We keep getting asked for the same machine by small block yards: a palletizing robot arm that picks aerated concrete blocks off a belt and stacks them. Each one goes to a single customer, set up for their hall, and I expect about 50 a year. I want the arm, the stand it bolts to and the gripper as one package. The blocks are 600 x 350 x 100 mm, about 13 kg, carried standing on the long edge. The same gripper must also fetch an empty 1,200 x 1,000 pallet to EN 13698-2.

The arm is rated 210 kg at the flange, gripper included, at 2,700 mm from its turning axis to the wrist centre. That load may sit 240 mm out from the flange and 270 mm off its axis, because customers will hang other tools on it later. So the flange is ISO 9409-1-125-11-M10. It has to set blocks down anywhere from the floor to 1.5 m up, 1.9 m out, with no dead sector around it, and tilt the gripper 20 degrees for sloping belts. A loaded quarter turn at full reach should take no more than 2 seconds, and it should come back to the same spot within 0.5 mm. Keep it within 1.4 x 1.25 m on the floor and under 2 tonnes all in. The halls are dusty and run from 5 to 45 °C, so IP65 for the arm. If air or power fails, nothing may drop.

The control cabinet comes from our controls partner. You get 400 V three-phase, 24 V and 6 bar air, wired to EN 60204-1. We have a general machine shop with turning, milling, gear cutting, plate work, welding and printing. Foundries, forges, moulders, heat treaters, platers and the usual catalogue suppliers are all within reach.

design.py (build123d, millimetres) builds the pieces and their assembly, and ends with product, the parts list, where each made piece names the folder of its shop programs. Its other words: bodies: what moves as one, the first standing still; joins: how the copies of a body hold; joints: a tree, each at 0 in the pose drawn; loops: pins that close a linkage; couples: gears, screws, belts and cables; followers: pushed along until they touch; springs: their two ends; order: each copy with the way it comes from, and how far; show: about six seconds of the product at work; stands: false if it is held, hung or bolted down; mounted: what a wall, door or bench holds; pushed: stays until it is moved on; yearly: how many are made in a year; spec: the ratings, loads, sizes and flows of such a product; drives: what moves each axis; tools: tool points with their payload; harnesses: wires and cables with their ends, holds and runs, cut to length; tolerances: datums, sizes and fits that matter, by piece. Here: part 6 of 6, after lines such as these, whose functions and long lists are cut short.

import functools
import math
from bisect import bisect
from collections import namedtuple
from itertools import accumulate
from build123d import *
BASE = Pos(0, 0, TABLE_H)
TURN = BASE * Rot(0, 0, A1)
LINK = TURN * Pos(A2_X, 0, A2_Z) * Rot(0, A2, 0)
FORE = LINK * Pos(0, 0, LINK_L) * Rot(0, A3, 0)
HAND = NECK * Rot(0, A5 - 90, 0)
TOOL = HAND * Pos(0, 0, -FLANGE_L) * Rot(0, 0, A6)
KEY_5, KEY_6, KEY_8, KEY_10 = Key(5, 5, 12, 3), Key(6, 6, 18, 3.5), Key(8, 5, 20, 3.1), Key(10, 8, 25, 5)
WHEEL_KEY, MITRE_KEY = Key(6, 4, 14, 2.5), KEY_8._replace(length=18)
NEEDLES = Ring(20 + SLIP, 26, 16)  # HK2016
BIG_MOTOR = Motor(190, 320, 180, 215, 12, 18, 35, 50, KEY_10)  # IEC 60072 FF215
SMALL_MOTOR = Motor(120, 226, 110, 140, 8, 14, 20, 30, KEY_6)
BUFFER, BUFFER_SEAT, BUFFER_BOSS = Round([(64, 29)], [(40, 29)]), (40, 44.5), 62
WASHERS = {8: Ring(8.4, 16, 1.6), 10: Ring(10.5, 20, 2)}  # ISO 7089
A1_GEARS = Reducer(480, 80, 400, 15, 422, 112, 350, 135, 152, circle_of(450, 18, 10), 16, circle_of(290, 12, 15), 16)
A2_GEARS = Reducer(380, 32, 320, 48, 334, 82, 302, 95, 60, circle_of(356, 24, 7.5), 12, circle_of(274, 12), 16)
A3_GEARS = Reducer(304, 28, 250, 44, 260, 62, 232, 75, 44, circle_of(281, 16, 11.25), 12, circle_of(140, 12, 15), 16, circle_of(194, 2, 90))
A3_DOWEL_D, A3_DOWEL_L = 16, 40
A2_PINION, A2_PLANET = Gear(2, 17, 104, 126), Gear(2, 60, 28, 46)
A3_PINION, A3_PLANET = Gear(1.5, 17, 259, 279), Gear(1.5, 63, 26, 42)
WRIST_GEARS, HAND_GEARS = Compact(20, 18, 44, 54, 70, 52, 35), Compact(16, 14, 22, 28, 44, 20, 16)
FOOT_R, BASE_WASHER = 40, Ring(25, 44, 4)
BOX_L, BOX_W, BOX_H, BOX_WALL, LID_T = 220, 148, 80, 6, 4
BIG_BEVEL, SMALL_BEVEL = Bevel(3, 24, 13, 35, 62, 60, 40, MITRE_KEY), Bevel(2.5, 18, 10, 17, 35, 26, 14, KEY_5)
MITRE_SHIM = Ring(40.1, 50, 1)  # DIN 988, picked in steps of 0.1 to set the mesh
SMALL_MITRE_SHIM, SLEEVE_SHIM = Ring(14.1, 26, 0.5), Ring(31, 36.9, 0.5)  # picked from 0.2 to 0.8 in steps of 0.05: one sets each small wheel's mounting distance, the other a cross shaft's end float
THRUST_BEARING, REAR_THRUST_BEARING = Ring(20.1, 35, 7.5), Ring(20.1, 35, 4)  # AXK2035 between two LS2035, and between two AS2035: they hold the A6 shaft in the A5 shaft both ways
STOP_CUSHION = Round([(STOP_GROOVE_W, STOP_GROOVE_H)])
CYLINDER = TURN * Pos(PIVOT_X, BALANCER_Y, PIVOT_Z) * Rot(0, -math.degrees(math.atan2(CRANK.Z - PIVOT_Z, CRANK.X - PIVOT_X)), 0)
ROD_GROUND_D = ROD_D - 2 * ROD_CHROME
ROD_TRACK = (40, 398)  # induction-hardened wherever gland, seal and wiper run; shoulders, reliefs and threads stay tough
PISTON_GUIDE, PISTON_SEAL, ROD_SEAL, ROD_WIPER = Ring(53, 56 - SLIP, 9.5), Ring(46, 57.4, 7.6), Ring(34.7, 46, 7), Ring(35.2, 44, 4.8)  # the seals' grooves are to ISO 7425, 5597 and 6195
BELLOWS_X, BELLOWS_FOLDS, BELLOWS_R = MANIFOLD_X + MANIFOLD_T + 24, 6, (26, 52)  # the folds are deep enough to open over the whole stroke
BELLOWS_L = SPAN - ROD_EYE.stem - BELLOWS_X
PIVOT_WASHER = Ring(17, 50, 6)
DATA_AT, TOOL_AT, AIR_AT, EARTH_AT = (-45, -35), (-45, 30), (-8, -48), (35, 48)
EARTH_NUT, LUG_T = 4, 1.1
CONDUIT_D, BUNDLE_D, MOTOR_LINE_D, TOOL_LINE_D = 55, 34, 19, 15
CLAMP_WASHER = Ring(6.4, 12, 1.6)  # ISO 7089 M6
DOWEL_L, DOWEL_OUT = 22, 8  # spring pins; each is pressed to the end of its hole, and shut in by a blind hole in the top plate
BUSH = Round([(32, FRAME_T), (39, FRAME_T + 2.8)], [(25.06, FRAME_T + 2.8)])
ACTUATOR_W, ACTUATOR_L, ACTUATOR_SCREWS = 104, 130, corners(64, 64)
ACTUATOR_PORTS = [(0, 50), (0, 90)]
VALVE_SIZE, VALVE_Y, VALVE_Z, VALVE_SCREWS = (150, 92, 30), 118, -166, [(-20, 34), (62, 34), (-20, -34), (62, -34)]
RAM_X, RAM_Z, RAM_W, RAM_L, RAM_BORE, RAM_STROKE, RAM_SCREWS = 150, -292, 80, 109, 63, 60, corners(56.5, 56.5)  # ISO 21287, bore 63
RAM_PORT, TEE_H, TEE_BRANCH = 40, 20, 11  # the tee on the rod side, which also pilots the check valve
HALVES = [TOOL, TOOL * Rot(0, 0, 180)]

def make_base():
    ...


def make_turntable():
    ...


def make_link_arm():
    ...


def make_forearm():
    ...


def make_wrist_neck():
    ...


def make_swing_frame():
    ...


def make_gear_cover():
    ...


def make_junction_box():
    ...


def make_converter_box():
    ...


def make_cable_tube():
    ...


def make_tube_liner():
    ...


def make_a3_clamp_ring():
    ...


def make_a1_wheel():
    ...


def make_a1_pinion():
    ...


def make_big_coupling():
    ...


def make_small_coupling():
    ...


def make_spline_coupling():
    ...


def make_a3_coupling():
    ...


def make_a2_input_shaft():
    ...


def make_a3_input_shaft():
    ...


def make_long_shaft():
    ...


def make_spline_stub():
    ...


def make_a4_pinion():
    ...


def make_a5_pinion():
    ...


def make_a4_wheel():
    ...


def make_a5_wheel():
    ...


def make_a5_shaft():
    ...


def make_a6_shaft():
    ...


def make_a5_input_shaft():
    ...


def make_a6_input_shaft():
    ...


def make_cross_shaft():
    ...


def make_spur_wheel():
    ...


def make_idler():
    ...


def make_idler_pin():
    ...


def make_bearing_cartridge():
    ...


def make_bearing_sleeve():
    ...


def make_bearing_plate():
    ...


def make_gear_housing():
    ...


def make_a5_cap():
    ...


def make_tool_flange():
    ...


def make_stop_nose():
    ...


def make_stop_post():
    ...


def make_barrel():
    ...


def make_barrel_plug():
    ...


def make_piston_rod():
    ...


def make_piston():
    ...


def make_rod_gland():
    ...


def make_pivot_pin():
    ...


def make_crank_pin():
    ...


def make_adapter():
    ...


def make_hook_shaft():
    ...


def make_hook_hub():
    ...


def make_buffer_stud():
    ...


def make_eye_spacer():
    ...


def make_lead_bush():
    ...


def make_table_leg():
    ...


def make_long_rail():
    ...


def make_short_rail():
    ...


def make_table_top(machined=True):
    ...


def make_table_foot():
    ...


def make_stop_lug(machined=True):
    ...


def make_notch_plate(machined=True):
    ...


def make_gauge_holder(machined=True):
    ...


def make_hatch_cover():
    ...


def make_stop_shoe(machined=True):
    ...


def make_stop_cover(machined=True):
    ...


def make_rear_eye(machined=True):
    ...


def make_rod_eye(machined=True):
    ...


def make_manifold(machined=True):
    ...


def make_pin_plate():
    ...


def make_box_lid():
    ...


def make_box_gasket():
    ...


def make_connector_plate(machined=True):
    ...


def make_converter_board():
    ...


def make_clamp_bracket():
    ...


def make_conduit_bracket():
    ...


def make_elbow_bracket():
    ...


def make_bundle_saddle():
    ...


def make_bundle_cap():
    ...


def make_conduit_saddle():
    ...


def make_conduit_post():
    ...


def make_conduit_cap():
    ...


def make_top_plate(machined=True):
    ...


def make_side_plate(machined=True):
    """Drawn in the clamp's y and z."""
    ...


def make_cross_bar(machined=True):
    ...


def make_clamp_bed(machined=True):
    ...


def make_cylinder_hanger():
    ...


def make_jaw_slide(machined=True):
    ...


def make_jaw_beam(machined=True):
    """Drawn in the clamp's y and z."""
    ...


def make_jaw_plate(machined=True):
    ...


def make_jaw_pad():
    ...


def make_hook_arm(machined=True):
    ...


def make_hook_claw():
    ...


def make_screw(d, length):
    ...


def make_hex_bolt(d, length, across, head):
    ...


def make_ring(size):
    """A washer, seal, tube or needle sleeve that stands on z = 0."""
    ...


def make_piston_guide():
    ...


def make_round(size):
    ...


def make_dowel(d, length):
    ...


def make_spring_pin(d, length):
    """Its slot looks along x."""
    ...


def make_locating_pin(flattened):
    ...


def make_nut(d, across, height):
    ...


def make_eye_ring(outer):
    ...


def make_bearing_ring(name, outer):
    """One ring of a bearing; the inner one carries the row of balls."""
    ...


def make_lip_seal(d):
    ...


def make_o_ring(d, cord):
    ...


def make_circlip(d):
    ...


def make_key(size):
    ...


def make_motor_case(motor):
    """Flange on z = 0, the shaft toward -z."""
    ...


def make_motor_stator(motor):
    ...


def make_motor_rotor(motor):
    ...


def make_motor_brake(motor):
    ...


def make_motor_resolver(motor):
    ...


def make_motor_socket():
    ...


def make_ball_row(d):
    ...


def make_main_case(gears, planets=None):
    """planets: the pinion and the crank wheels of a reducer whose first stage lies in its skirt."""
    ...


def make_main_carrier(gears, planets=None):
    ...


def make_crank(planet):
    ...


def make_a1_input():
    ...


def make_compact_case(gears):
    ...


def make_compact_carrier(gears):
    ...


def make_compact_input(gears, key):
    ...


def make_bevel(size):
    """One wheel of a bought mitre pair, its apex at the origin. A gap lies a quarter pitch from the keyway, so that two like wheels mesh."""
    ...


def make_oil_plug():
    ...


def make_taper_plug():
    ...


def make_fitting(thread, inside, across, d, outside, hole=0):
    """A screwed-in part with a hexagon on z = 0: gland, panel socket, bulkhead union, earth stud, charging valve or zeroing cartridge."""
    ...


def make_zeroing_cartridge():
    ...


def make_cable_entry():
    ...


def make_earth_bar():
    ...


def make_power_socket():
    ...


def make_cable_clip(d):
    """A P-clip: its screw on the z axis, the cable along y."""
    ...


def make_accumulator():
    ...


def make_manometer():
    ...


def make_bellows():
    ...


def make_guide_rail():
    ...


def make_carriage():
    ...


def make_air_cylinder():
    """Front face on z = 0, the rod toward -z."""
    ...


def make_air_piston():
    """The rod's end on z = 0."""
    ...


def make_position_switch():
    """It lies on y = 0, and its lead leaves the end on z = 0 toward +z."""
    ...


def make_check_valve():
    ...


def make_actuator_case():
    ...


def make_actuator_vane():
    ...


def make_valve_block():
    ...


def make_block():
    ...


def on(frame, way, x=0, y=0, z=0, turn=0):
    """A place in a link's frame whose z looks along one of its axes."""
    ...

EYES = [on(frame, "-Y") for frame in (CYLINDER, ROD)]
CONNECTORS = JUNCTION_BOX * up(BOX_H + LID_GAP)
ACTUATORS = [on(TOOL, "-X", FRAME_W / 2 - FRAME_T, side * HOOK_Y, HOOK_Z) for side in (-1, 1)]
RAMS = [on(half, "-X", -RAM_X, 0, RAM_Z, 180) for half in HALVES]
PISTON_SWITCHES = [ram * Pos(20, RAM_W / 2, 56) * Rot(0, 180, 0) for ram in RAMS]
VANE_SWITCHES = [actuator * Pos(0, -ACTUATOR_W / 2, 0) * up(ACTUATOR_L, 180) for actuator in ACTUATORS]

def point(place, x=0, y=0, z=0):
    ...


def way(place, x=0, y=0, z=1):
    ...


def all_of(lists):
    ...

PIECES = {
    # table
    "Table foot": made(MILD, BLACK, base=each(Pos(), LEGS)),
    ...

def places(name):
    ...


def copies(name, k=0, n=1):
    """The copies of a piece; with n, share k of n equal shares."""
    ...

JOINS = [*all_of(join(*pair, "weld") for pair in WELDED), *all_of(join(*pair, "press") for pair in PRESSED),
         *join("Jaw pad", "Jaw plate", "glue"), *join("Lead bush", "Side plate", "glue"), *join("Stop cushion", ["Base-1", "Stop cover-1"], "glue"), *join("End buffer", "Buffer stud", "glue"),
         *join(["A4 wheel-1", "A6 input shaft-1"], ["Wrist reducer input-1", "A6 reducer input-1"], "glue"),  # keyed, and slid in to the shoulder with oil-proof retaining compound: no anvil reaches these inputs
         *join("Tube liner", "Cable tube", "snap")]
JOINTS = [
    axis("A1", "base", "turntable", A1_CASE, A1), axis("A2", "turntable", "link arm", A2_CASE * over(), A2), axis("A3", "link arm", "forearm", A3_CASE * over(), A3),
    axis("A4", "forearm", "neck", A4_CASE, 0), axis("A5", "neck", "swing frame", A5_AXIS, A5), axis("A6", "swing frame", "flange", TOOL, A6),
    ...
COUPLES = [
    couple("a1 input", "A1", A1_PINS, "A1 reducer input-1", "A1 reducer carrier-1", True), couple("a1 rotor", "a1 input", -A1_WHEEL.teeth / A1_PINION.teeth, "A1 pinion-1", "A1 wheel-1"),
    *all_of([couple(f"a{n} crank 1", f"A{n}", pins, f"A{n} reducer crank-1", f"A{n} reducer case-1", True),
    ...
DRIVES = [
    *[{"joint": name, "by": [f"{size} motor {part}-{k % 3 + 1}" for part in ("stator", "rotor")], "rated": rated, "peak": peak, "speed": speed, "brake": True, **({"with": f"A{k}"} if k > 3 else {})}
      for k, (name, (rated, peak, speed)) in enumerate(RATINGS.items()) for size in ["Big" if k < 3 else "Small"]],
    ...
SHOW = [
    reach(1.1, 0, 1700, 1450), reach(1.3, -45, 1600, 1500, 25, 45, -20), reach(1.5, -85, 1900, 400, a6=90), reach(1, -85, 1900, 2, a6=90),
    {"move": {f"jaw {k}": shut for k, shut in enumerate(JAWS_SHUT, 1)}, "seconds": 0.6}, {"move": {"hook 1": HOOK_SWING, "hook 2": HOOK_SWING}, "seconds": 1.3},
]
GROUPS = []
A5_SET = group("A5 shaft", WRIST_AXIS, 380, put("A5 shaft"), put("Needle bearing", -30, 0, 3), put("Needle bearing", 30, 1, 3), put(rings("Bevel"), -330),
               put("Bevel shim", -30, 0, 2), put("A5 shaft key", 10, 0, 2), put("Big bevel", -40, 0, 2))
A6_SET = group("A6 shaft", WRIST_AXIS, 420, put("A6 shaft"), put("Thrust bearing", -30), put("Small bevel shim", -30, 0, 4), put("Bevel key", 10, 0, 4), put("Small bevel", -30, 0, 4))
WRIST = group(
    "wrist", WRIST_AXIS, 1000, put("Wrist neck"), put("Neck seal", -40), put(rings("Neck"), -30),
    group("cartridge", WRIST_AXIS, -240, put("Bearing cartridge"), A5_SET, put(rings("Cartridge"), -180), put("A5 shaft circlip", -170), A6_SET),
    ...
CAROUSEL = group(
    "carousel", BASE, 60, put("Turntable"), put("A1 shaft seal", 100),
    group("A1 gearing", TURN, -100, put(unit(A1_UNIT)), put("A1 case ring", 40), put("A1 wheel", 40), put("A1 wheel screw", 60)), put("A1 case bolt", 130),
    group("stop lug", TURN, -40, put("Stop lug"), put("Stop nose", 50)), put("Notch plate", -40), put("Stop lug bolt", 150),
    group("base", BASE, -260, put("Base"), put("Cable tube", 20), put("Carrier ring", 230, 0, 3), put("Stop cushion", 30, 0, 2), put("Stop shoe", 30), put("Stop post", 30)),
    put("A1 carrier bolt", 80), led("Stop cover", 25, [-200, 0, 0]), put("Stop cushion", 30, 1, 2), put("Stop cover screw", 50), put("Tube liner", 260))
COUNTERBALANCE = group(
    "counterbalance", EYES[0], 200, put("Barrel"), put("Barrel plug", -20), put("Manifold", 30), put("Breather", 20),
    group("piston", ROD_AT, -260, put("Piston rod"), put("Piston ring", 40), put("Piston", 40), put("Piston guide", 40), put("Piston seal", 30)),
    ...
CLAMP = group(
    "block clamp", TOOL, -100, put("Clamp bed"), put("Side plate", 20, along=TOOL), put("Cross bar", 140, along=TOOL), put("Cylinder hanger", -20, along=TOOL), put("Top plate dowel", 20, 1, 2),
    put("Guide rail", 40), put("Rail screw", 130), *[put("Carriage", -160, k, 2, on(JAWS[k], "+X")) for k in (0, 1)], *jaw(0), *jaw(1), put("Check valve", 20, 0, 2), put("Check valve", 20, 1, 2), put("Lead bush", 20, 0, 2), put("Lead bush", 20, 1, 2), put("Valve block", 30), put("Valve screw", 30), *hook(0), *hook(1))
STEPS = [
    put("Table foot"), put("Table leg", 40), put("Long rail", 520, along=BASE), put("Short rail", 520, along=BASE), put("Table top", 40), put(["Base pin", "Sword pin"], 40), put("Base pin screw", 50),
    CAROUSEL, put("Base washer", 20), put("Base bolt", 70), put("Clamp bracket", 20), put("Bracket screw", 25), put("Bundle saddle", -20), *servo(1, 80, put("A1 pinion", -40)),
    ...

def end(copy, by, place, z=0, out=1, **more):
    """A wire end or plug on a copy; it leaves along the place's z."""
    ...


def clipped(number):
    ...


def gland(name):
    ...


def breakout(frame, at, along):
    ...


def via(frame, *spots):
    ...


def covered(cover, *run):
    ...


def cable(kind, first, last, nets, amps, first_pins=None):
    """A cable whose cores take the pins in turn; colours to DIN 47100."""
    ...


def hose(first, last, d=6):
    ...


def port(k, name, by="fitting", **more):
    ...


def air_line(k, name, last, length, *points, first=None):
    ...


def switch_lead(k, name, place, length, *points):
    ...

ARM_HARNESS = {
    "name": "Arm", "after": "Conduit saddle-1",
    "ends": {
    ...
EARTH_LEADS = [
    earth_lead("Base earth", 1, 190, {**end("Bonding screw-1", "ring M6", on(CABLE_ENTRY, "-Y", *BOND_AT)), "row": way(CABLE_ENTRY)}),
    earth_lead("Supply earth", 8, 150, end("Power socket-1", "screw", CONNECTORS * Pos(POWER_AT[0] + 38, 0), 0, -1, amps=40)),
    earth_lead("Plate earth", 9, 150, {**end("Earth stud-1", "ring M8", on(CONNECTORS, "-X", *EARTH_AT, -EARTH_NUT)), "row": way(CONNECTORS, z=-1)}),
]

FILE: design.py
TOOL_HARNESS = {
    "name": "Tool line", "after": "Frame screw-4",
    "ends": {
        "tool": end("Panel socket-1", "solder", CONNECTORS * Pos(*TOOL_AT), LID_T - 12, -1, pitch=1.5, keyed="12 poles"), "air": end("Air union-1", "fitting", CONNECTORS * Pos(*AIR_AT), LID_T - 14, -1),
        "tee": {"by": "splice", "body": "flange", **breakout(TOOL, (20, 140, -160), (-1, -1, 0))},
        **{f"{name} {k}": port(k, name, by) for k in (1, 2) for name, by in (("supply", "fitting"), ("coils", "M8 5"))},
    },
    "holds": {"box": gland("Tool line gland"), **{f"clip {k}": clipped(k) for k in range(1, 9)}, "clamp": breakout(TOOL, (80, 200, -150), (-1, -1, 0))},
    "runs": [
        ["tool", 115, "box"], ["air", 165, "box"],
        covered("grey sleeve", "box", 555, *via(BASE, (-420, -200, 70), (-300, -275, 42), (-190, -390, 24)), "clip 1",
                1520, *via(BASE, (130, -430, 30), (190, -400, 130), (40, -360, 240)), *via(TURN, (-170, -370, 280), (-270, -340, 350), (-190, -350, 420)), "clip 2",
                880, *via(TURN, (-20, -465, 436), (63, -450, 444), (133, -430, 496), (243, -425, 619), (336, -420, 729)), "clip 3", 670, *via(LINK, (1, -394, 407), (20, -392, 619), (22, -382, 801)), "clip 4",
                784, *via(LINK, (-40, -370, 1034), (-150, -340, 1044)), *via(FORE, (-190, -220, 20), (-160, -130, 160)), "clip 5",
                1140, *via(FORE, (-120, 130, 170), (0, 185, 110), (130, 165, 50), (260, 125, -100), (483, 40, -178)), "clip 6",
                1500, *via(FORE, (820, -90, -160), (966, -150, -44), (1159, -150, 80), (1359, -130, 120), (1490, -40, 80), (1400, 120, 40)), "clip 7",
                1020, *via(HAND, (-130, 130, -130), (-150, 0, -250)), *via(TOOL, (-60, -130, -50), (70, -110, -65)), "clip 8",
                290, *via(TOOL, (100, 130, -80), (105, 220, -110)), "clamp"),
        ["clamp", 86, "tee"], ["tee", 345, "supply 1"], ["tee", 155, "supply 2"], ["clamp", 420, "coils 1"], ["clamp", 195, "coils 2"],
    ],
    "cables": [hose("air", "tee", 10), hose("tee", "supply 1"), hose("tee", "supply 2"),
               *[cable("5x0.14 robot cable", "tool", f"coils {k}", (f"TOOL_24V_{k}", f"COIL_24V_{k}", f"TOOL_0V_{k}", f"IO_LINK{k}", f"COIL_0V_{k}"), 0.2, range(5 * k - 4, 5 * k + 1)) for k in (1, 2)]],
}
AIR_LINES = all_of([
    air_line(k, "shut", end(f"Check valve-{k}", "fitting", on(ram, "+X", 38, 0, RAM_L + 11)), (500, 595)[k - 1], *via(half, (-85, 0, VALVE_Z + 18), (-160, 0, VALVE_Z + 18), (-260, -90, -230))),
    air_line(k, "open", end(f"Air cylinder-{k}", "fitting", on(ram, "+Y", 0, RAM_W / 2 + TEE_H, RAM_PORT)), (285, 390)[k - 1], *via(half, (-85, 0, VALVE_Z - 18), (-150, 0, VALVE_Z - 18))),
    air_line(k, "pilot", end(f"Check valve-{k}", "fitting", on(ram, "-X", -38, 0, RAM_L + 11)), 185, *via(half, (-228, 88, -265)),
             first=end(f"Air cylinder-{k}", "fitting", on(ram, "-X", -TEE_BRANCH, RAM_W / 2 + TEE_BRANCH, RAM_PORT))),
    *[air_line(k, name, end(f"Actuator case-{k}", "fitting", on(actuator, "-Y", 0, -ACTUATOR_W / 2 - 8, z)), length) for name, length, (_, z) in zip(("swing", "back"), (425, 400), ACTUATOR_PORTS)],
] for k, (ram, half, actuator) in enumerate(zip(RAMS, HALVES, ACTUATORS), 1))
SWITCH_LEADS = all_of([switch_lead(k, "piston", piston, (285, 375)[k - 1], *via(half, (-85, 0, VALVE_Z - 18), (-150, 0, VALVE_Z - 18))), switch_lead(k, "vane", vane, 390)]
                      for k, (half, piston, vane) in enumerate(zip(HALVES, PISTON_SWITCHES, VANE_SWITCHES), 1))
HARNESSES = [ARM_HARNESS, *EARTH_LEADS, TOOL_HARNESS, *AIR_LINES, *SWITCH_LEADS]


if __name__ == "__main__":
    assembly = Compound(children=[
        *[place * make_table_foot() for place in places("Table foot")],  # Table foot
        *[place * make_table_leg() for place in places("Table leg")],  # Table leg
        *[place * make_long_rail() for place in places("Long rail")],  # Long rail
        *[place * make_short_rail() for place in places("Short rail")],  # Short rail
        places("Table top")[0] * make_table_top(),  # Table top-1
        places("Base pin")[0] * make_locating_pin(False),  # Base pin-1
        places("Sword pin")[0] * make_locating_pin(True),  # Sword pin-1

        *[place * make_screw(6, 45) for place in places("Base pin screw")],  # Base pin screw
        *[place * make_ring(BASE_WASHER) for place in places("Base washer")],  # Base washer
        *[place * make_hex_bolt(24, 60, 36, 15) for place in places("Base bolt")],  # Base bolt
        places("Base")[0] * make_base(),  # Base-1
        places("Cable tube")[0] * make_cable_tube(),  # Cable tube-1
        places("Tube liner")[0] * make_tube_liner(),  # Tube liner-1
        *[place * make_o_ring(100, 2.5) for place in places("Carrier ring")],  # Carrier ring
        places("A1 reducer carrier")[0] * make_main_carrier(A1_GEARS),  # A1 reducer carrier-1
        *[place * make_ball_row(A1_GEARS.carrier) for place in places("A1 reducer balls")],  # A1 reducer balls
        places("A1 reducer case")[0] * make_main_case(A1_GEARS),  # A1 reducer case-1
        places("A1 case ring")[0] * make_o_ring(395, 3),  # A1 case ring-1
        places("A1 reducer input")[0] * make_a1_input(),  # A1 reducer input-1
        *[place * make_screw(16, 60) for place in places("A1 carrier bolt")],  # A1 carrier bolt
        *[place * make_screw(16, 110) for place in places("A1 case bolt")],  # A1 case bolt
        places("A1 wheel")[0] * make_a1_wheel(),  # A1 wheel-1
        *[place * make_screw(8, 35) for place in places("A1 wheel screw")],  # A1 wheel screw
        places("A1 pinion")[0] * make_a1_pinion(),  # A1 pinion-1
        places("A1 shaft seal")[0] * make_lip_seal(100),  # A1 shaft seal-1
        places("Stop lug")[0] * make_stop_lug(),  # Stop lug-1
        places("Stop nose")[0] * make_stop_nose(),  # Stop nose-1
        places("Notch plate")[0] * make_notch_plate(),  # Notch plate-1
        *[place * make_screw(16, 130) for place in places("Stop lug bolt")],  # Stop lug bolt
        places("Stop shoe")[0] * make_stop_shoe(),  # Stop shoe-1
        places("Stop post")[0] * make_stop_post(),  # Stop post-1
        *[place * make_round(STOP_CUSHION) for place in places("Stop cushion")],  # Stop cushion
        places("Stop cover")[0] * make_stop_cover(),  # Stop cover-1
        *[place * make_screw(10, 40) for place in places("Stop cover screw")],  # Stop cover screw
        places("Turntable")[0] * make_turntable(),  # Turntable-1
        places("Link arm")[0] * make_link_arm(),  # Link arm-1
        places("Forearm")[0] * make_forearm(),  # Forearm-1
        *[place * make_hatch_cover() for place in places("Hatch cover")],  # Hatch cover
        *[place * make_screw(5, 14) for place in places("Hatch screw")],  # Hatch screw
        *[place * make_taper_plug() for place in places("Forearm plug")],  # Forearm plug
        places("A2 reducer carrier")[0] * make_main_carrier(A2_GEARS, (A2_PINION, A2_PLANET)),  # A2 reducer carrier-1
        *[place * make_ball_row(A2_GEARS.carrier) for place in places("A2 reducer balls")],  # A2 reducer balls
        places("A2 reducer case")[0] * make_main_case(A2_GEARS, (A2_PINION, A2_PLANET)),  # A2 reducer case-1
        places("A2 case ring")[0] * make_o_ring(315, 3),  # A2 case ring-1
        *[place * make_crank(A2_PLANET) for place in places("A2 reducer crank")],  # A2 reducer crank
        *[place * make_screw(16, 60) for place in places("A2 carrier bolt")],  # A2 carrier bolt
        *[place * make_screw(12, 50) for place in places("A2 case bolt")],  # A2 case bolt
        places("A2 input shaft")[0] * make_a2_input_shaft(),  # A2 input shaft-1
        places("A2 shaft seal")[0] * make_lip_seal(55),  # A2 shaft seal-1
        places("A3 reducer carrier")[0] * make_main_carrier(A3_GEARS, (A3_PINION, A3_PLANET)),  # A3 reducer carrier-1
        *[place * make_ball_row(A3_GEARS.carrier) for place in places("A3 reducer balls")],  # A3 reducer balls
        places("A3 reducer case")[0] * make_main_case(A3_GEARS, (A3_PINION, A3_PLANET)),  # A3 reducer case-1
        places("A3 case ring")[0] * make_o_ring(245, 3),  # A3 case ring-1
        *[place * make_crank(A3_PLANET) for place in places("A3 reducer crank")],  # A3 reducer crank
        *[place * make_spring_pin(A3_DOWEL_D, A3_DOWEL_L) for place in places("A3 carrier dowel")],  # A3 carrier dowel
        places("A3 clamp ring")[0] * make_a3_clamp_ring(),  # A3 clamp ring-1
        *[place * make_screw(16, 70) for place in places("A3 carrier bolt")],  # A3 carrier bolt
        *[place * make_screw(12, 50) for place in places("A3 case bolt")],  # A3 case bolt
        places("A3 input shaft")[0] * make_a3_input_shaft(),  # A3 input shaft-1
        places("A3 shaft seal")[0] * make_lip_seal(35),  # A3 shaft seal-1
        places("A3 bearing outer ring")[0] * make_bearing_ring("6007", True),  # A3 bearing outer ring-1
        places("A3 bearing inner ring")[0] * make_bearing_ring("6007", False),  # A3 bearing inner ring-1
        places("A3 circlip")[0] * make_circlip(35),  # A3 circlip-1
        places("Big coupling")[0] * make_big_coupling(),  # Big coupling-1
        places("A3 coupling")[0] * make_a3_coupling(),  # A3 coupling-1
        places("Input key")[0] * make_key(KEY_10),  # Input key-1
        *[place * make_buffer_stud() for place in places("Buffer stud")],  # Buffer stud
        *[place * make_round(BUFFER) for place in places("End buffer")],  # End buffer
        *[place * make_screw(12, 90) for place in places("Buffer screw")],  # Buffer screw
        *[place * make_motor_case(BIG_MOTOR) for place in places("Big motor case")],  # Big motor case
        *[place * make_motor_stator(BIG_MOTOR) for place in places("Big motor stator")],  # Big motor stator
        *[place * make_motor_rotor(BIG_MOTOR) for place in places("Big motor rotor")],  # Big motor rotor
        *[place * make_motor_brake(BIG_MOTOR) for place in places("Big motor brake")],  # Big motor brake
        *[place * make_motor_resolver(BIG_MOTOR) for place in places("Big motor resolver")],  # Big motor resolver
        *[place * make_motor_socket() for place in places("Big motor socket")],  # Big motor socket
        *[place * make_o_ring(175, 3) for place in places("Big motor ring")],  # Big motor ring
        *[place * make_screw(12, 35) for place in places("Big motor screw")],  # Big motor screw
        *[place * make_motor_case(SMALL_MOTOR) for place in places("Small motor case")],  # Small motor case
        *[place * make_motor_stator(SMALL_MOTOR) for place in places("Small motor stator")],  # Small motor stator
        *[place * make_motor_rotor(SMALL_MOTOR) for place in places("Small motor rotor")],  # Small motor rotor
        *[place * make_motor_brake(SMALL_MOTOR) for place in places("Small motor brake")],  # Small motor brake
        *[place * make_motor_resolver(SMALL_MOTOR) for place in places("Small motor resolver")],  # Small motor resolver
        *[place * make_motor_socket() for place in places("Small motor socket")],  # Small motor socket
        *[place * make_o_ring(105, 3) for place in places("Small motor ring")],  # Small motor ring
        *[place * make_screw(8, 30) for place in places("Small motor screw")],  # Small motor screw
        *[place * make_spline_coupling() for place in places("Spline coupling")],  # Spline coupling
        places("Small coupling")[0] * make_small_coupling(),  # Small coupling-1
        *[place * make_long_shaft() for place in places("Long shaft")],  # Long shaft
        *[place * make_spline_stub() for place in places("Spline stub")],  # Spline stub
        places("A4 pinion")[0] * make_a4_pinion(),  # A4 pinion-1
        places("A5 pinion")[0] * make_a5_pinion(),  # A5 pinion-1
        *[place * make_key(KEY_6) for place in places("Pinion key")],  # Pinion key
        *[place * make_circlip(20) for place in places("Pinion circlip")],  # Pinion circlip
        *[place * make_bearing_ring("3904", True) for place in places("Pinion bearing outer ring")],  # Pinion bearing outer ring
        *[place * make_bearing_ring("3904", False) for place in places("Pinion bearing inner ring")],  # Pinion bearing inner ring
        *[place * make_bearing_ring("NKIA5904", True) for place in places("Pinion front bearing outer ring")],  # Pinion front bearing outer ring
        *[place * make_bearing_ring("NKIA5904", False) for place in places("Pinion front bearing inner ring")],  # Pinion front bearing inner ring
        *[place * make_lip_seal(20) for place in places("Pinion seal")],  # Pinion seal
        places("Bearing plate")[0] * make_bearing_plate(),  # Bearing plate-1
        *[place * make_screw(6, 50) for place in places("Bearing plate screw")],  # Bearing plate screw
        places("A6 shaft seal")[0] * make_lip_seal(32),  # A6 shaft seal-1
        places("Gear housing")[0] * make_gear_housing(),  # Gear housing-1
        *[place * make_screw(10, 180) for place in places("Wrist bolt")],  # Wrist bolt
        places("A4 wheel")[0] * make_a4_wheel(),  # A4 wheel-1
        places("A5 wheel")[0] * make_a5_wheel(),  # A5 wheel-1
        *[place * make_compact_case(WRIST_GEARS) for place in places("Wrist reducer case")],  # Wrist reducer case
        *[place * make_compact_carrier(WRIST_GEARS) for place in places("Wrist reducer carrier")],  # Wrist reducer carrier
        *[place * make_compact_input(WRIST_GEARS, KEY_8) for place in places("Wrist reducer input")],  # Wrist reducer input
        *[place * make_o_ring(151, 3) for place in places("Wrist case ring")],  # Wrist case ring
        *[place * make_key(KEY_8) for place in places("Reducer key")],  # Reducer key
        *[place * make_screw(8, 35) for place in places("A4 case bolt")],  # A4 case bolt
        *[place * make_screw(10, 55) for place in places("A4 carrier bolt")],  # A4 carrier bolt
        places("Wrist neck")[0] * make_wrist_neck(),  # Wrist neck-1
        places("Bearing cartridge")[0] * make_bearing_cartridge(),  # Bearing cartridge-1
        places("Cartridge bearing outer ring")[0] * make_bearing_ring("61908", True),  # Cartridge bearing outer ring-1
        places("Cartridge bearing inner ring")[0] * make_bearing_ring("61908", False),  # Cartridge bearing inner ring-1
        places("Bevel bearing outer ring")[0] * make_bearing_ring("61909", True),  # Bevel bearing outer ring-1
        places("Bevel bearing inner ring")[0] * make_bearing_ring("61909", False),  # Bevel bearing inner ring-1
        places("A5 shaft")[0] * make_a5_shaft(),  # A5 shaft-1
        places("A5 wheel key")[0] * make_key(WHEEL_KEY),  # A5 wheel key-1
        *[place * make_key(MITRE_KEY) for place in places("A5 shaft key")],  # A5 shaft key
        places("A5 shaft circlip")[0] * make_circlip(40),  # A5 shaft circlip-1
        *[place * make_bevel(BIG_BEVEL) for place in places("Big bevel")],  # Big bevel
        *[place * make_ring(MITRE_SHIM) for place in places("Bevel shim")],  # Bevel shim
        places("A5 input shaft")[0] * make_a5_input_shaft(),  # A5 input shaft-1
        *[place * make_screw(10, 55) for place in places("A5 carrier bolt")],  # A5 carrier bolt
        places("A5 cap")[0] * make_a5_cap(),  # A5 cap-1
        *[place * make_ring(WASHERS[8]) for place in places("A5 case washer")],  # A5 case washer
        *[place * make_screw(8, 55) for place in places("A5 case bolt")],  # A5 case bolt
        places("Neck seal")[0] * make_lip_seal(50),  # Neck seal-1
        places("Neck bearing outer ring")[0] * make_bearing_ring("61910", True),  # Neck bearing outer ring-1
        places("Neck bearing inner ring")[0] * make_bearing_ring("61910", False),  # Neck bearing inner ring-1
        places("Swing frame")[0] * make_swing_frame(),  # Swing frame-1
        places("A6 shaft")[0] * make_a6_shaft(),  # A6 shaft-1
        *[place * make_key(KEY_6) for place in places("A6 shaft key")],  # A6 shaft key
        *[place * make_ring(NEEDLES) for place in places("Needle bearing")],  # Needle bearing
        places("Thrust bearing")[0] * make_ring(THRUST_BEARING),  # Thrust bearing-1
        places("Rear thrust bearing")[0] * make_ring(REAR_THRUST_BEARING),  # Rear thrust bearing-1
        places("A6 shaft circlip")[0] * make_circlip(20),  # A6 shaft circlip-1
        *[place * make_bevel(SMALL_BEVEL) for place in places("Small bevel")],  # Small bevel
        *[place * make_ring(SMALL_MITRE_SHIM) for place in places("Small bevel shim")],  # Small bevel shim
        *[place * make_key(KEY_5) for place in places("Bevel key")],  # Bevel key
        *[place * make_cross_shaft() for place in places("Cross shaft")],  # Cross shaft
        *[place * make_key(KEY_5) for place in places("Spur key")],  # Spur key
        *[place * make_spur_wheel() for place in places("Spur wheel")],  # Spur wheel
        *[place * make_bearing_sleeve() for place in places("Bearing sleeve")],  # Bearing sleeve
        *[place * make_ring(SLEEVE_SHIM) for place in places("Sleeve shim")],  # Sleeve shim
        *[place * make_bearing_ring("61904", True) for place in places("Sleeve bearing outer ring")],  # Sleeve bearing outer ring
        *[place * make_bearing_ring("61904", False) for place in places("Sleeve bearing inner ring")],  # Sleeve bearing inner ring
        places("Idler pin")[0] * make_idler_pin(),  # Idler pin-1
        places("Idler")[0] * make_idler(),  # Idler-1
        places("Idler circlip")[0] * make_circlip(20),  # Idler circlip-1
        places("Gear cover")[0] * make_gear_cover(),  # Gear cover-1
        *[place * make_screw(6, 25) for place in places("Gear cover screw")],  # Gear cover screw
        places("A6 input shaft")[0] * make_a6_input_shaft(),  # A6 input shaft-1
        places("A6 reducer case")[0] * make_compact_case(HAND_GEARS),  # A6 reducer case-1
        places("A6 reducer carrier")[0] * make_compact_carrier(HAND_GEARS),  # A6 reducer carrier-1
        places("A6 reducer input")[0] * make_compact_input(HAND_GEARS, KEY_6),  # A6 reducer input-1
        *[place * make_screw(8, 35) for place in places("A6 case bolt")],  # A6 case bolt
        places("Tool flange")[0] * make_tool_flange(),  # Tool flange-1
        *[place * make_screw(8, 20) for place in places("Flange screw")],  # Flange screw
        *[place * make_oil_plug() for place in places("Oil plug")],  # Oil plug
        *[place * make_gauge_holder() for place in places("Gauge holder")],  # Gauge holder
        *[place * make_screw(6, 20) for place in places("Holder screw")],  # Holder screw
        *[place * make_zeroing_cartridge() for place in places("Zeroing cartridge")],  # Zeroing cartridge
        places("Pivot pin")[0] * make_pivot_pin(),  # Pivot pin-1
        places("Pivot washer")[0] * make_ring(PIVOT_WASHER),  # Pivot washer-1
        places("Pivot screw")[0] * make_screw(16, 120),  # Pivot screw-1
        places("Crank pin")[0] * make_crank_pin(),  # Crank pin-1
        places("Pin plate")[0] * make_pin_plate(),  # Pin plate-1
        *[place * make_screw(6, 16) for place in places("Pin plate screw")],  # Pin plate screw
        *[place * make_screw(8, 20) for place in places("Crank pin screw")],  # Crank pin screw
        *[place * make_eye_ring(True) for place in places("Eye bearing outer ring")],  # Eye bearing outer ring
        *[place * make_eye_ring(False) for place in places("Eye bearing inner ring")],  # Eye bearing inner ring
        *[place * make_eye_spacer() for place in places("Eye spacer")],  # Eye spacer
        places("Rear eye")[0] * make_rear_eye(),  # Rear eye-1
        places("Barrel plug")[0] * make_barrel_plug(),  # Barrel plug-1
        places("Barrel")[0] * make_barrel(),  # Barrel-1
        places("Breather")[0] * make_fitting(6, 5, 12, 11, 14),  # Breather-1
        places("Manifold")[0] * make_manifold(),  # Manifold-1
        places("Rod gland")[0] * make_rod_gland(),  # Rod gland-1
        places("Gland ring")[0] * make_o_ring(55, 3),  # Gland ring-1
        places("Rod seal")[0] * make_ring(ROD_SEAL),  # Rod seal-1
        places("Rod wiper")[0] * make_ring(ROD_WIPER),  # Rod wiper-1
        *[place * make_screw(10, 30) for place in places("Gland screw")],  # Gland screw
        *[place * make_accumulator() for place in places("Accumulator")],  # Accumulator
        places("Manometer")[0] * make_manometer(),  # Manometer-1
        places("Charging valve")[0] * make_fitting(14, 8, 19, 18, 20),  # Charging valve-1
        places("Bleed plug")[0] * make_oil_plug(),  # Bleed plug-1
        places("Bursting plug")[0] * make_oil_plug(),  # Bursting plug-1
        places("Bellows")[0] * make_bellows(),  # Bellows-1
        places("Piston rod")[0] * make_piston_rod(),  # Piston rod-1
        places("Piston")[0] * make_piston(),  # Piston-1
        places("Piston ring")[0] * make_o_ring(23.5, 3),  # Piston ring-1
        places("Piston guide")[0] * make_piston_guide(),  # Piston guide-1
        places("Piston seal")[0] * make_ring(PISTON_SEAL),  # Piston seal-1
        places("Rod eye")[0] * make_rod_eye(),  # Rod eye-1
        places("Junction box")[0] * make_junction_box(),  # Junction box-1
        places("Converter box")[0] * make_converter_box(),  # Converter box-1
        *[place * make_screw(6, 16) for place in places("Box screw")],  # Box screw
        *[place * make_box_gasket() for place in places("Box gasket")],  # Box gasket
        *[place * make_ring(CLAMP_WASHER) for place in places("Lid spacer")],  # Lid spacer
        places("Connector plate")[0] * make_connector_plate(),  # Connector plate-1
        places("Box lid")[0] * make_box_lid(),  # Box lid-1
        *[place * make_screw(6, 16) for place in places("Lid screw")],  # Lid screw
        places("Converter board")[0] * make_converter_board(),  # Converter board-1
        *[place * make_screw(4, 10) for place in places("Board screw")],  # Board screw
        places("Power socket")[0] * make_power_socket(),  # Power socket-1
        *[place * make_screw(4, 10) for place in places("Power socket screw")],  # Power socket screw
        places("Data socket")[0] * make_fitting(20, 12, 27, 23, 24),  # Data socket-1
        places("Panel socket")[0] * make_fitting(20, 12, 27, 23, 24),  # Panel socket-1
        places("Air union")[0] * make_fitting(14, 14, 17, 14, 18, 6),  # Air union-1
        places("Earth stud")[0] * make_fitting(8, 16, 13, 8, 22),  # Earth stud-1
        *[place * make_nut(8, 13, EARTH_NUT) for place in places("Earth nut")],  # Earth nut
        places("Earth bar")[0] * make_earth_bar(),  # Earth bar-1
        *[place * make_screw(4, 16) for place in places("Earth bar screw")],  # Earth bar screw
        places("Bonding screw")[0] * make_screw(6, 16),  # Bonding screw-1
        places("Cable entry")[0] * make_cable_entry(),  # Cable entry-1
        *[place * make_screw(6, 20) for place in places("Entry screw")],  # Entry screw
        places("Tool line gland")[0] * make_fitting(32, 10, 38, 36, 28, 15),  # Tool line gland-1
        places("Converter gland")[0] * make_fitting(32, 10, 38, 36, 28, 18),  # Converter gland-1
        places("Forearm gland")[0] * make_fitting(32, 10, 38, 36, 28, 15),  # Forearm gland-1
        places("Clamp bracket")[0] * make_clamp_bracket(),  # Clamp bracket-1
        places("Conduit bracket")[0] * make_conduit_bracket(),  # Conduit bracket-1
        places("Elbow bracket")[0] * make_elbow_bracket(),  # Elbow bracket-1
        *[place * make_screw(8, 16) for place in places("Bracket screw")],  # Bracket screw
        *[place * make_ring(WASHERS[10]) for place in places("Conduit bracket washer")],  # Conduit bracket washer
        *[place * make_screw(10, 22) for place in places("Conduit bracket screw")],  # Conduit bracket screw
        *[place * make_screw(8, 20) for place in places("Elbow bracket screw")],  # Elbow bracket screw
        places("Bundle saddle")[0] * make_bundle_saddle(),  # Bundle saddle-1
        places("Bundle cap")[0] * make_bundle_cap(),  # Bundle cap-1
        *[place * make_ring(CLAMP_WASHER) for place in places("Clamp washer")],  # Clamp washer
        *[place * make_screw(6, 55) for place in places("Bundle clamp screw")],  # Bundle clamp screw
        *[place * make_conduit_post() for place in places("Conduit post")],  # Conduit post
        places("Conduit saddle")[0] * make_conduit_saddle(),  # Conduit saddle-1
        *[place * make_conduit_cap() for place in places("Conduit cap")],  # Conduit cap
        *[place * make_screw(6, 100) for place in places("Conduit post screw")],  # Conduit post screw
        *[place * make_screw(6, 55) for place in places("Conduit clamp screw")],  # Conduit clamp screw
        *[place * make_screw(6, 110) for place in places("Link clamp screw")],  # Link clamp screw
        *[place * make_cable_clip(TOOL_LINE_D) for place in places("Cable clip")],  # Cable clip
        places("Motor cable clip")[0] * make_cable_clip(MOTOR_LINE_D),  # Motor cable clip-1
        *[place * make_screw(5, 10) for place in places("Clip screw")],  # Clip screw
        places("Adapter")[0] * make_adapter(),  # Adapter-1
        places("Adapter dowel")[0] * make_dowel(10, 24),  # Adapter dowel-1
        *[place * make_screw(10, 30) for place in places("Adapter bolt")],  # Adapter bolt
        places("Top plate")[0] * make_top_plate(),  # Top plate-1
        *[place * make_spring_pin(10, DOWEL_L) for place in places("Top plate dowel")],  # Top plate dowel
        *[place * make_screw(12, 35) for place in places("Top plate screw")],  # Top plate screw
        *[place * make_screw(12, 35) for place in places("Frame screw")],  # Frame screw
        *[place * make_side_plate() for place in places("Side plate")],  # Side plate
        *[place * make_cross_bar() for place in places("Cross bar")],  # Cross bar
        places("Clamp bed")[0] * make_clamp_bed(),  # Clamp bed-1
        *[place * make_cylinder_hanger() for place in places("Cylinder hanger")],  # Cylinder hanger
        *[place * make_lead_bush() for place in places("Lead bush")],  # Lead bush
        *[place * make_guide_rail() for place in places("Guide rail")],  # Guide rail
        *[place * make_screw(5, 16) for place in places("Rail screw")],  # Rail screw
        *[place * make_carriage() for place in places("Carriage")],  # Carriage
        *[place * make_jaw_slide() for place in places("Jaw slide")],  # Jaw slide
        *[place * make_screw(5, 16) for place in places("Carriage screw")],  # Carriage screw
        *[place * make_jaw_beam() for place in places("Jaw beam")],  # Jaw beam
        *[place * make_jaw_plate() for place in places("Jaw plate")],  # Jaw plate
        *[place * make_screw(10, 30) for place in places("Jaw screw")],  # Jaw screw
        *[place * make_jaw_pad() for place in places("Jaw pad")],  # Jaw pad
        *[place * make_air_cylinder() for place in places("Air cylinder")],  # Air cylinder
        *[place * make_air_piston() for place in places("Air piston")],  # Air piston
        *[place * make_position_switch() for place in places("Piston switch")],  # Piston switch
        *[place * make_screw(8, 22) for place in places("Cylinder screw")],  # Cylinder screw
        *[place * make_screw(10, 35) for place in places("Piston screw")],  # Piston screw
        *[place * make_check_valve() for place in places("Check valve")],  # Check valve
        *[place * make_actuator_case() for place in places("Actuator case")],  # Actuator case
        *[place * make_actuator_vane() for place in places("Actuator vane")],  # Actuator vane
        *[place * make_position_switch() for place in places("Vane switch")],  # Vane switch
        *[place * make_screw(8, 25) for place in places("Actuator screw")],  # Actuator screw
        *[place * make_round(BUSH) for place in places("Hook bush")],  # Hook bush
        *[place * make_hook_shaft() for place in places("Hook shaft")],  # Hook shaft
        *[place * make_key(KEY_8) for place in places("Vane key")],  # Vane key
        *[place * make_key(KEY_6) for place in places("Hub key")],  # Hub key
        *[place * make_hook_hub() for place in places("Hook hub")],  # Hook hub
        *[place * make_hook_arm() for place in places("Hook arm")],  # Hook arm
        *[place * make_screw(8, 25) for place in places("Hook screw")],  # Hook screw
        *[place * make_hook_claw() for place in places("Hook claw")],  # Hook claw
        *[place * make_screw(8, 20) for place in places("Claw screw")],  # Claw screw
        *[place * make_valve_block() for place in places("Valve block")],  # Valve block
        *[place * make_screw(8, 20) for place in places("Valve screw")],  # Valve screw
        places("Block")[0] * make_block(),  # Block-1
    ])

BODIES = {"base": []}
for piece, (_, where) in PIECES.items():
    for copy, (owner, _) in zip(copies(piece), where):
        BODIES.setdefault(owner, []).append(copy)
BODIES["cylinder"].remove("Bellows-1")  # it stretches between cylinder and rod

product = {
    "name": "Six-axis palletizing robot, 210 kg at 2,700 mm, on its table with a block clamp",
    "yearly": 50,
    "pieces": {name: entry if "bought" in entry else {"folder": name.lower().replace(" ", "_"), **entry} for name, (entry, _) in PIECES.items()},
    "bodies": BODIES,
    "joins": JOINS,
    "joints": JOINTS,
    "loops": [{"between": ["rod", "link arm"], "at": point(EYES[1]), "axis": way(EYES[1])}],
    "couples": COUPLES,
    "followers": [{"joint": "trailing stop", "between": ["Stop post-1", "Stop nose-1"], "pushed": True}],
    "springs": [{"copy": "Bellows-1", "from": ["cylinder", point(CYLINDER, BELLOWS_X)], "to": ["rod", point(CYLINDER, BELLOWS_X + BELLOWS_L)]}],  # the bellows only follows the rod; the gas in the accumulators is the spring
    "drives": DRIVES,
    "tools": [{"on": "Tool flange-1", "at": point(TOOL), "payload_kg": 210}],
    # Electrics. The cabinet is left out; it holds the servo drives, the brake outputs and the stop button, which drops the drives' contactor and the brakes' supply.
    #   400 V three-phase, one servo drive a motor, at the power socket: 13 A each to M1-M3 on 4 mm2, 5.5 A each to M4-M6 on 1 mm2, each motor in a sheathed, screened cable of its own.
    #   Earth: from the power socket's earth contact to the earth bar, and from a way each to the base, the plate's stud and the six motors. The screens end in the plugs' shells, the cable entry and the EMC glands.
    #   24 V, 2 A from each of three brake outputs, at the power socket: two spring-applied brakes each, on a pair of 0.5 mm2 in the motor's cable.
    #   24 V, 0.3 A and the RS-485 bus, at the data socket: the converter board (J7), which excites and reads each motor's resolver and temperature sensor (J1-J6).
    #   24 V, 0.4 A and two IO-Link lines from the cabinet, at the tool socket: each valve block's coils, its pressure switch, and the switches that tell open from holding at its jaw and its hook.
    #   Air at 6 bar from the union; the exhaust throttles set the speed of jaws and hooks.
    #   Without current the valves shut the jaws and close the hooks. Without air the check valves keep the grip; the line that opens a jaw also unlocks its check valve.
    "harnesses": HARNESSES,
    "order": GROUPS + STEPS,
    "show": SHOW,
    "tolerances": {"Piston rod": {"features": [{"at": [ROD_GROUND_D / 2, 0, sum(ROD_TRACK) / 2], "size": "h7", "ra": 0.2}]}},  # its size as ground; its roughness as polished
    "stands": False,
    "mounted": copies("Table foot"),
    "spec": {"grams": 1093000 + 560000 + 130000,
             "loads": [{"in": "Barrel-1", "bar": 350}]},
}
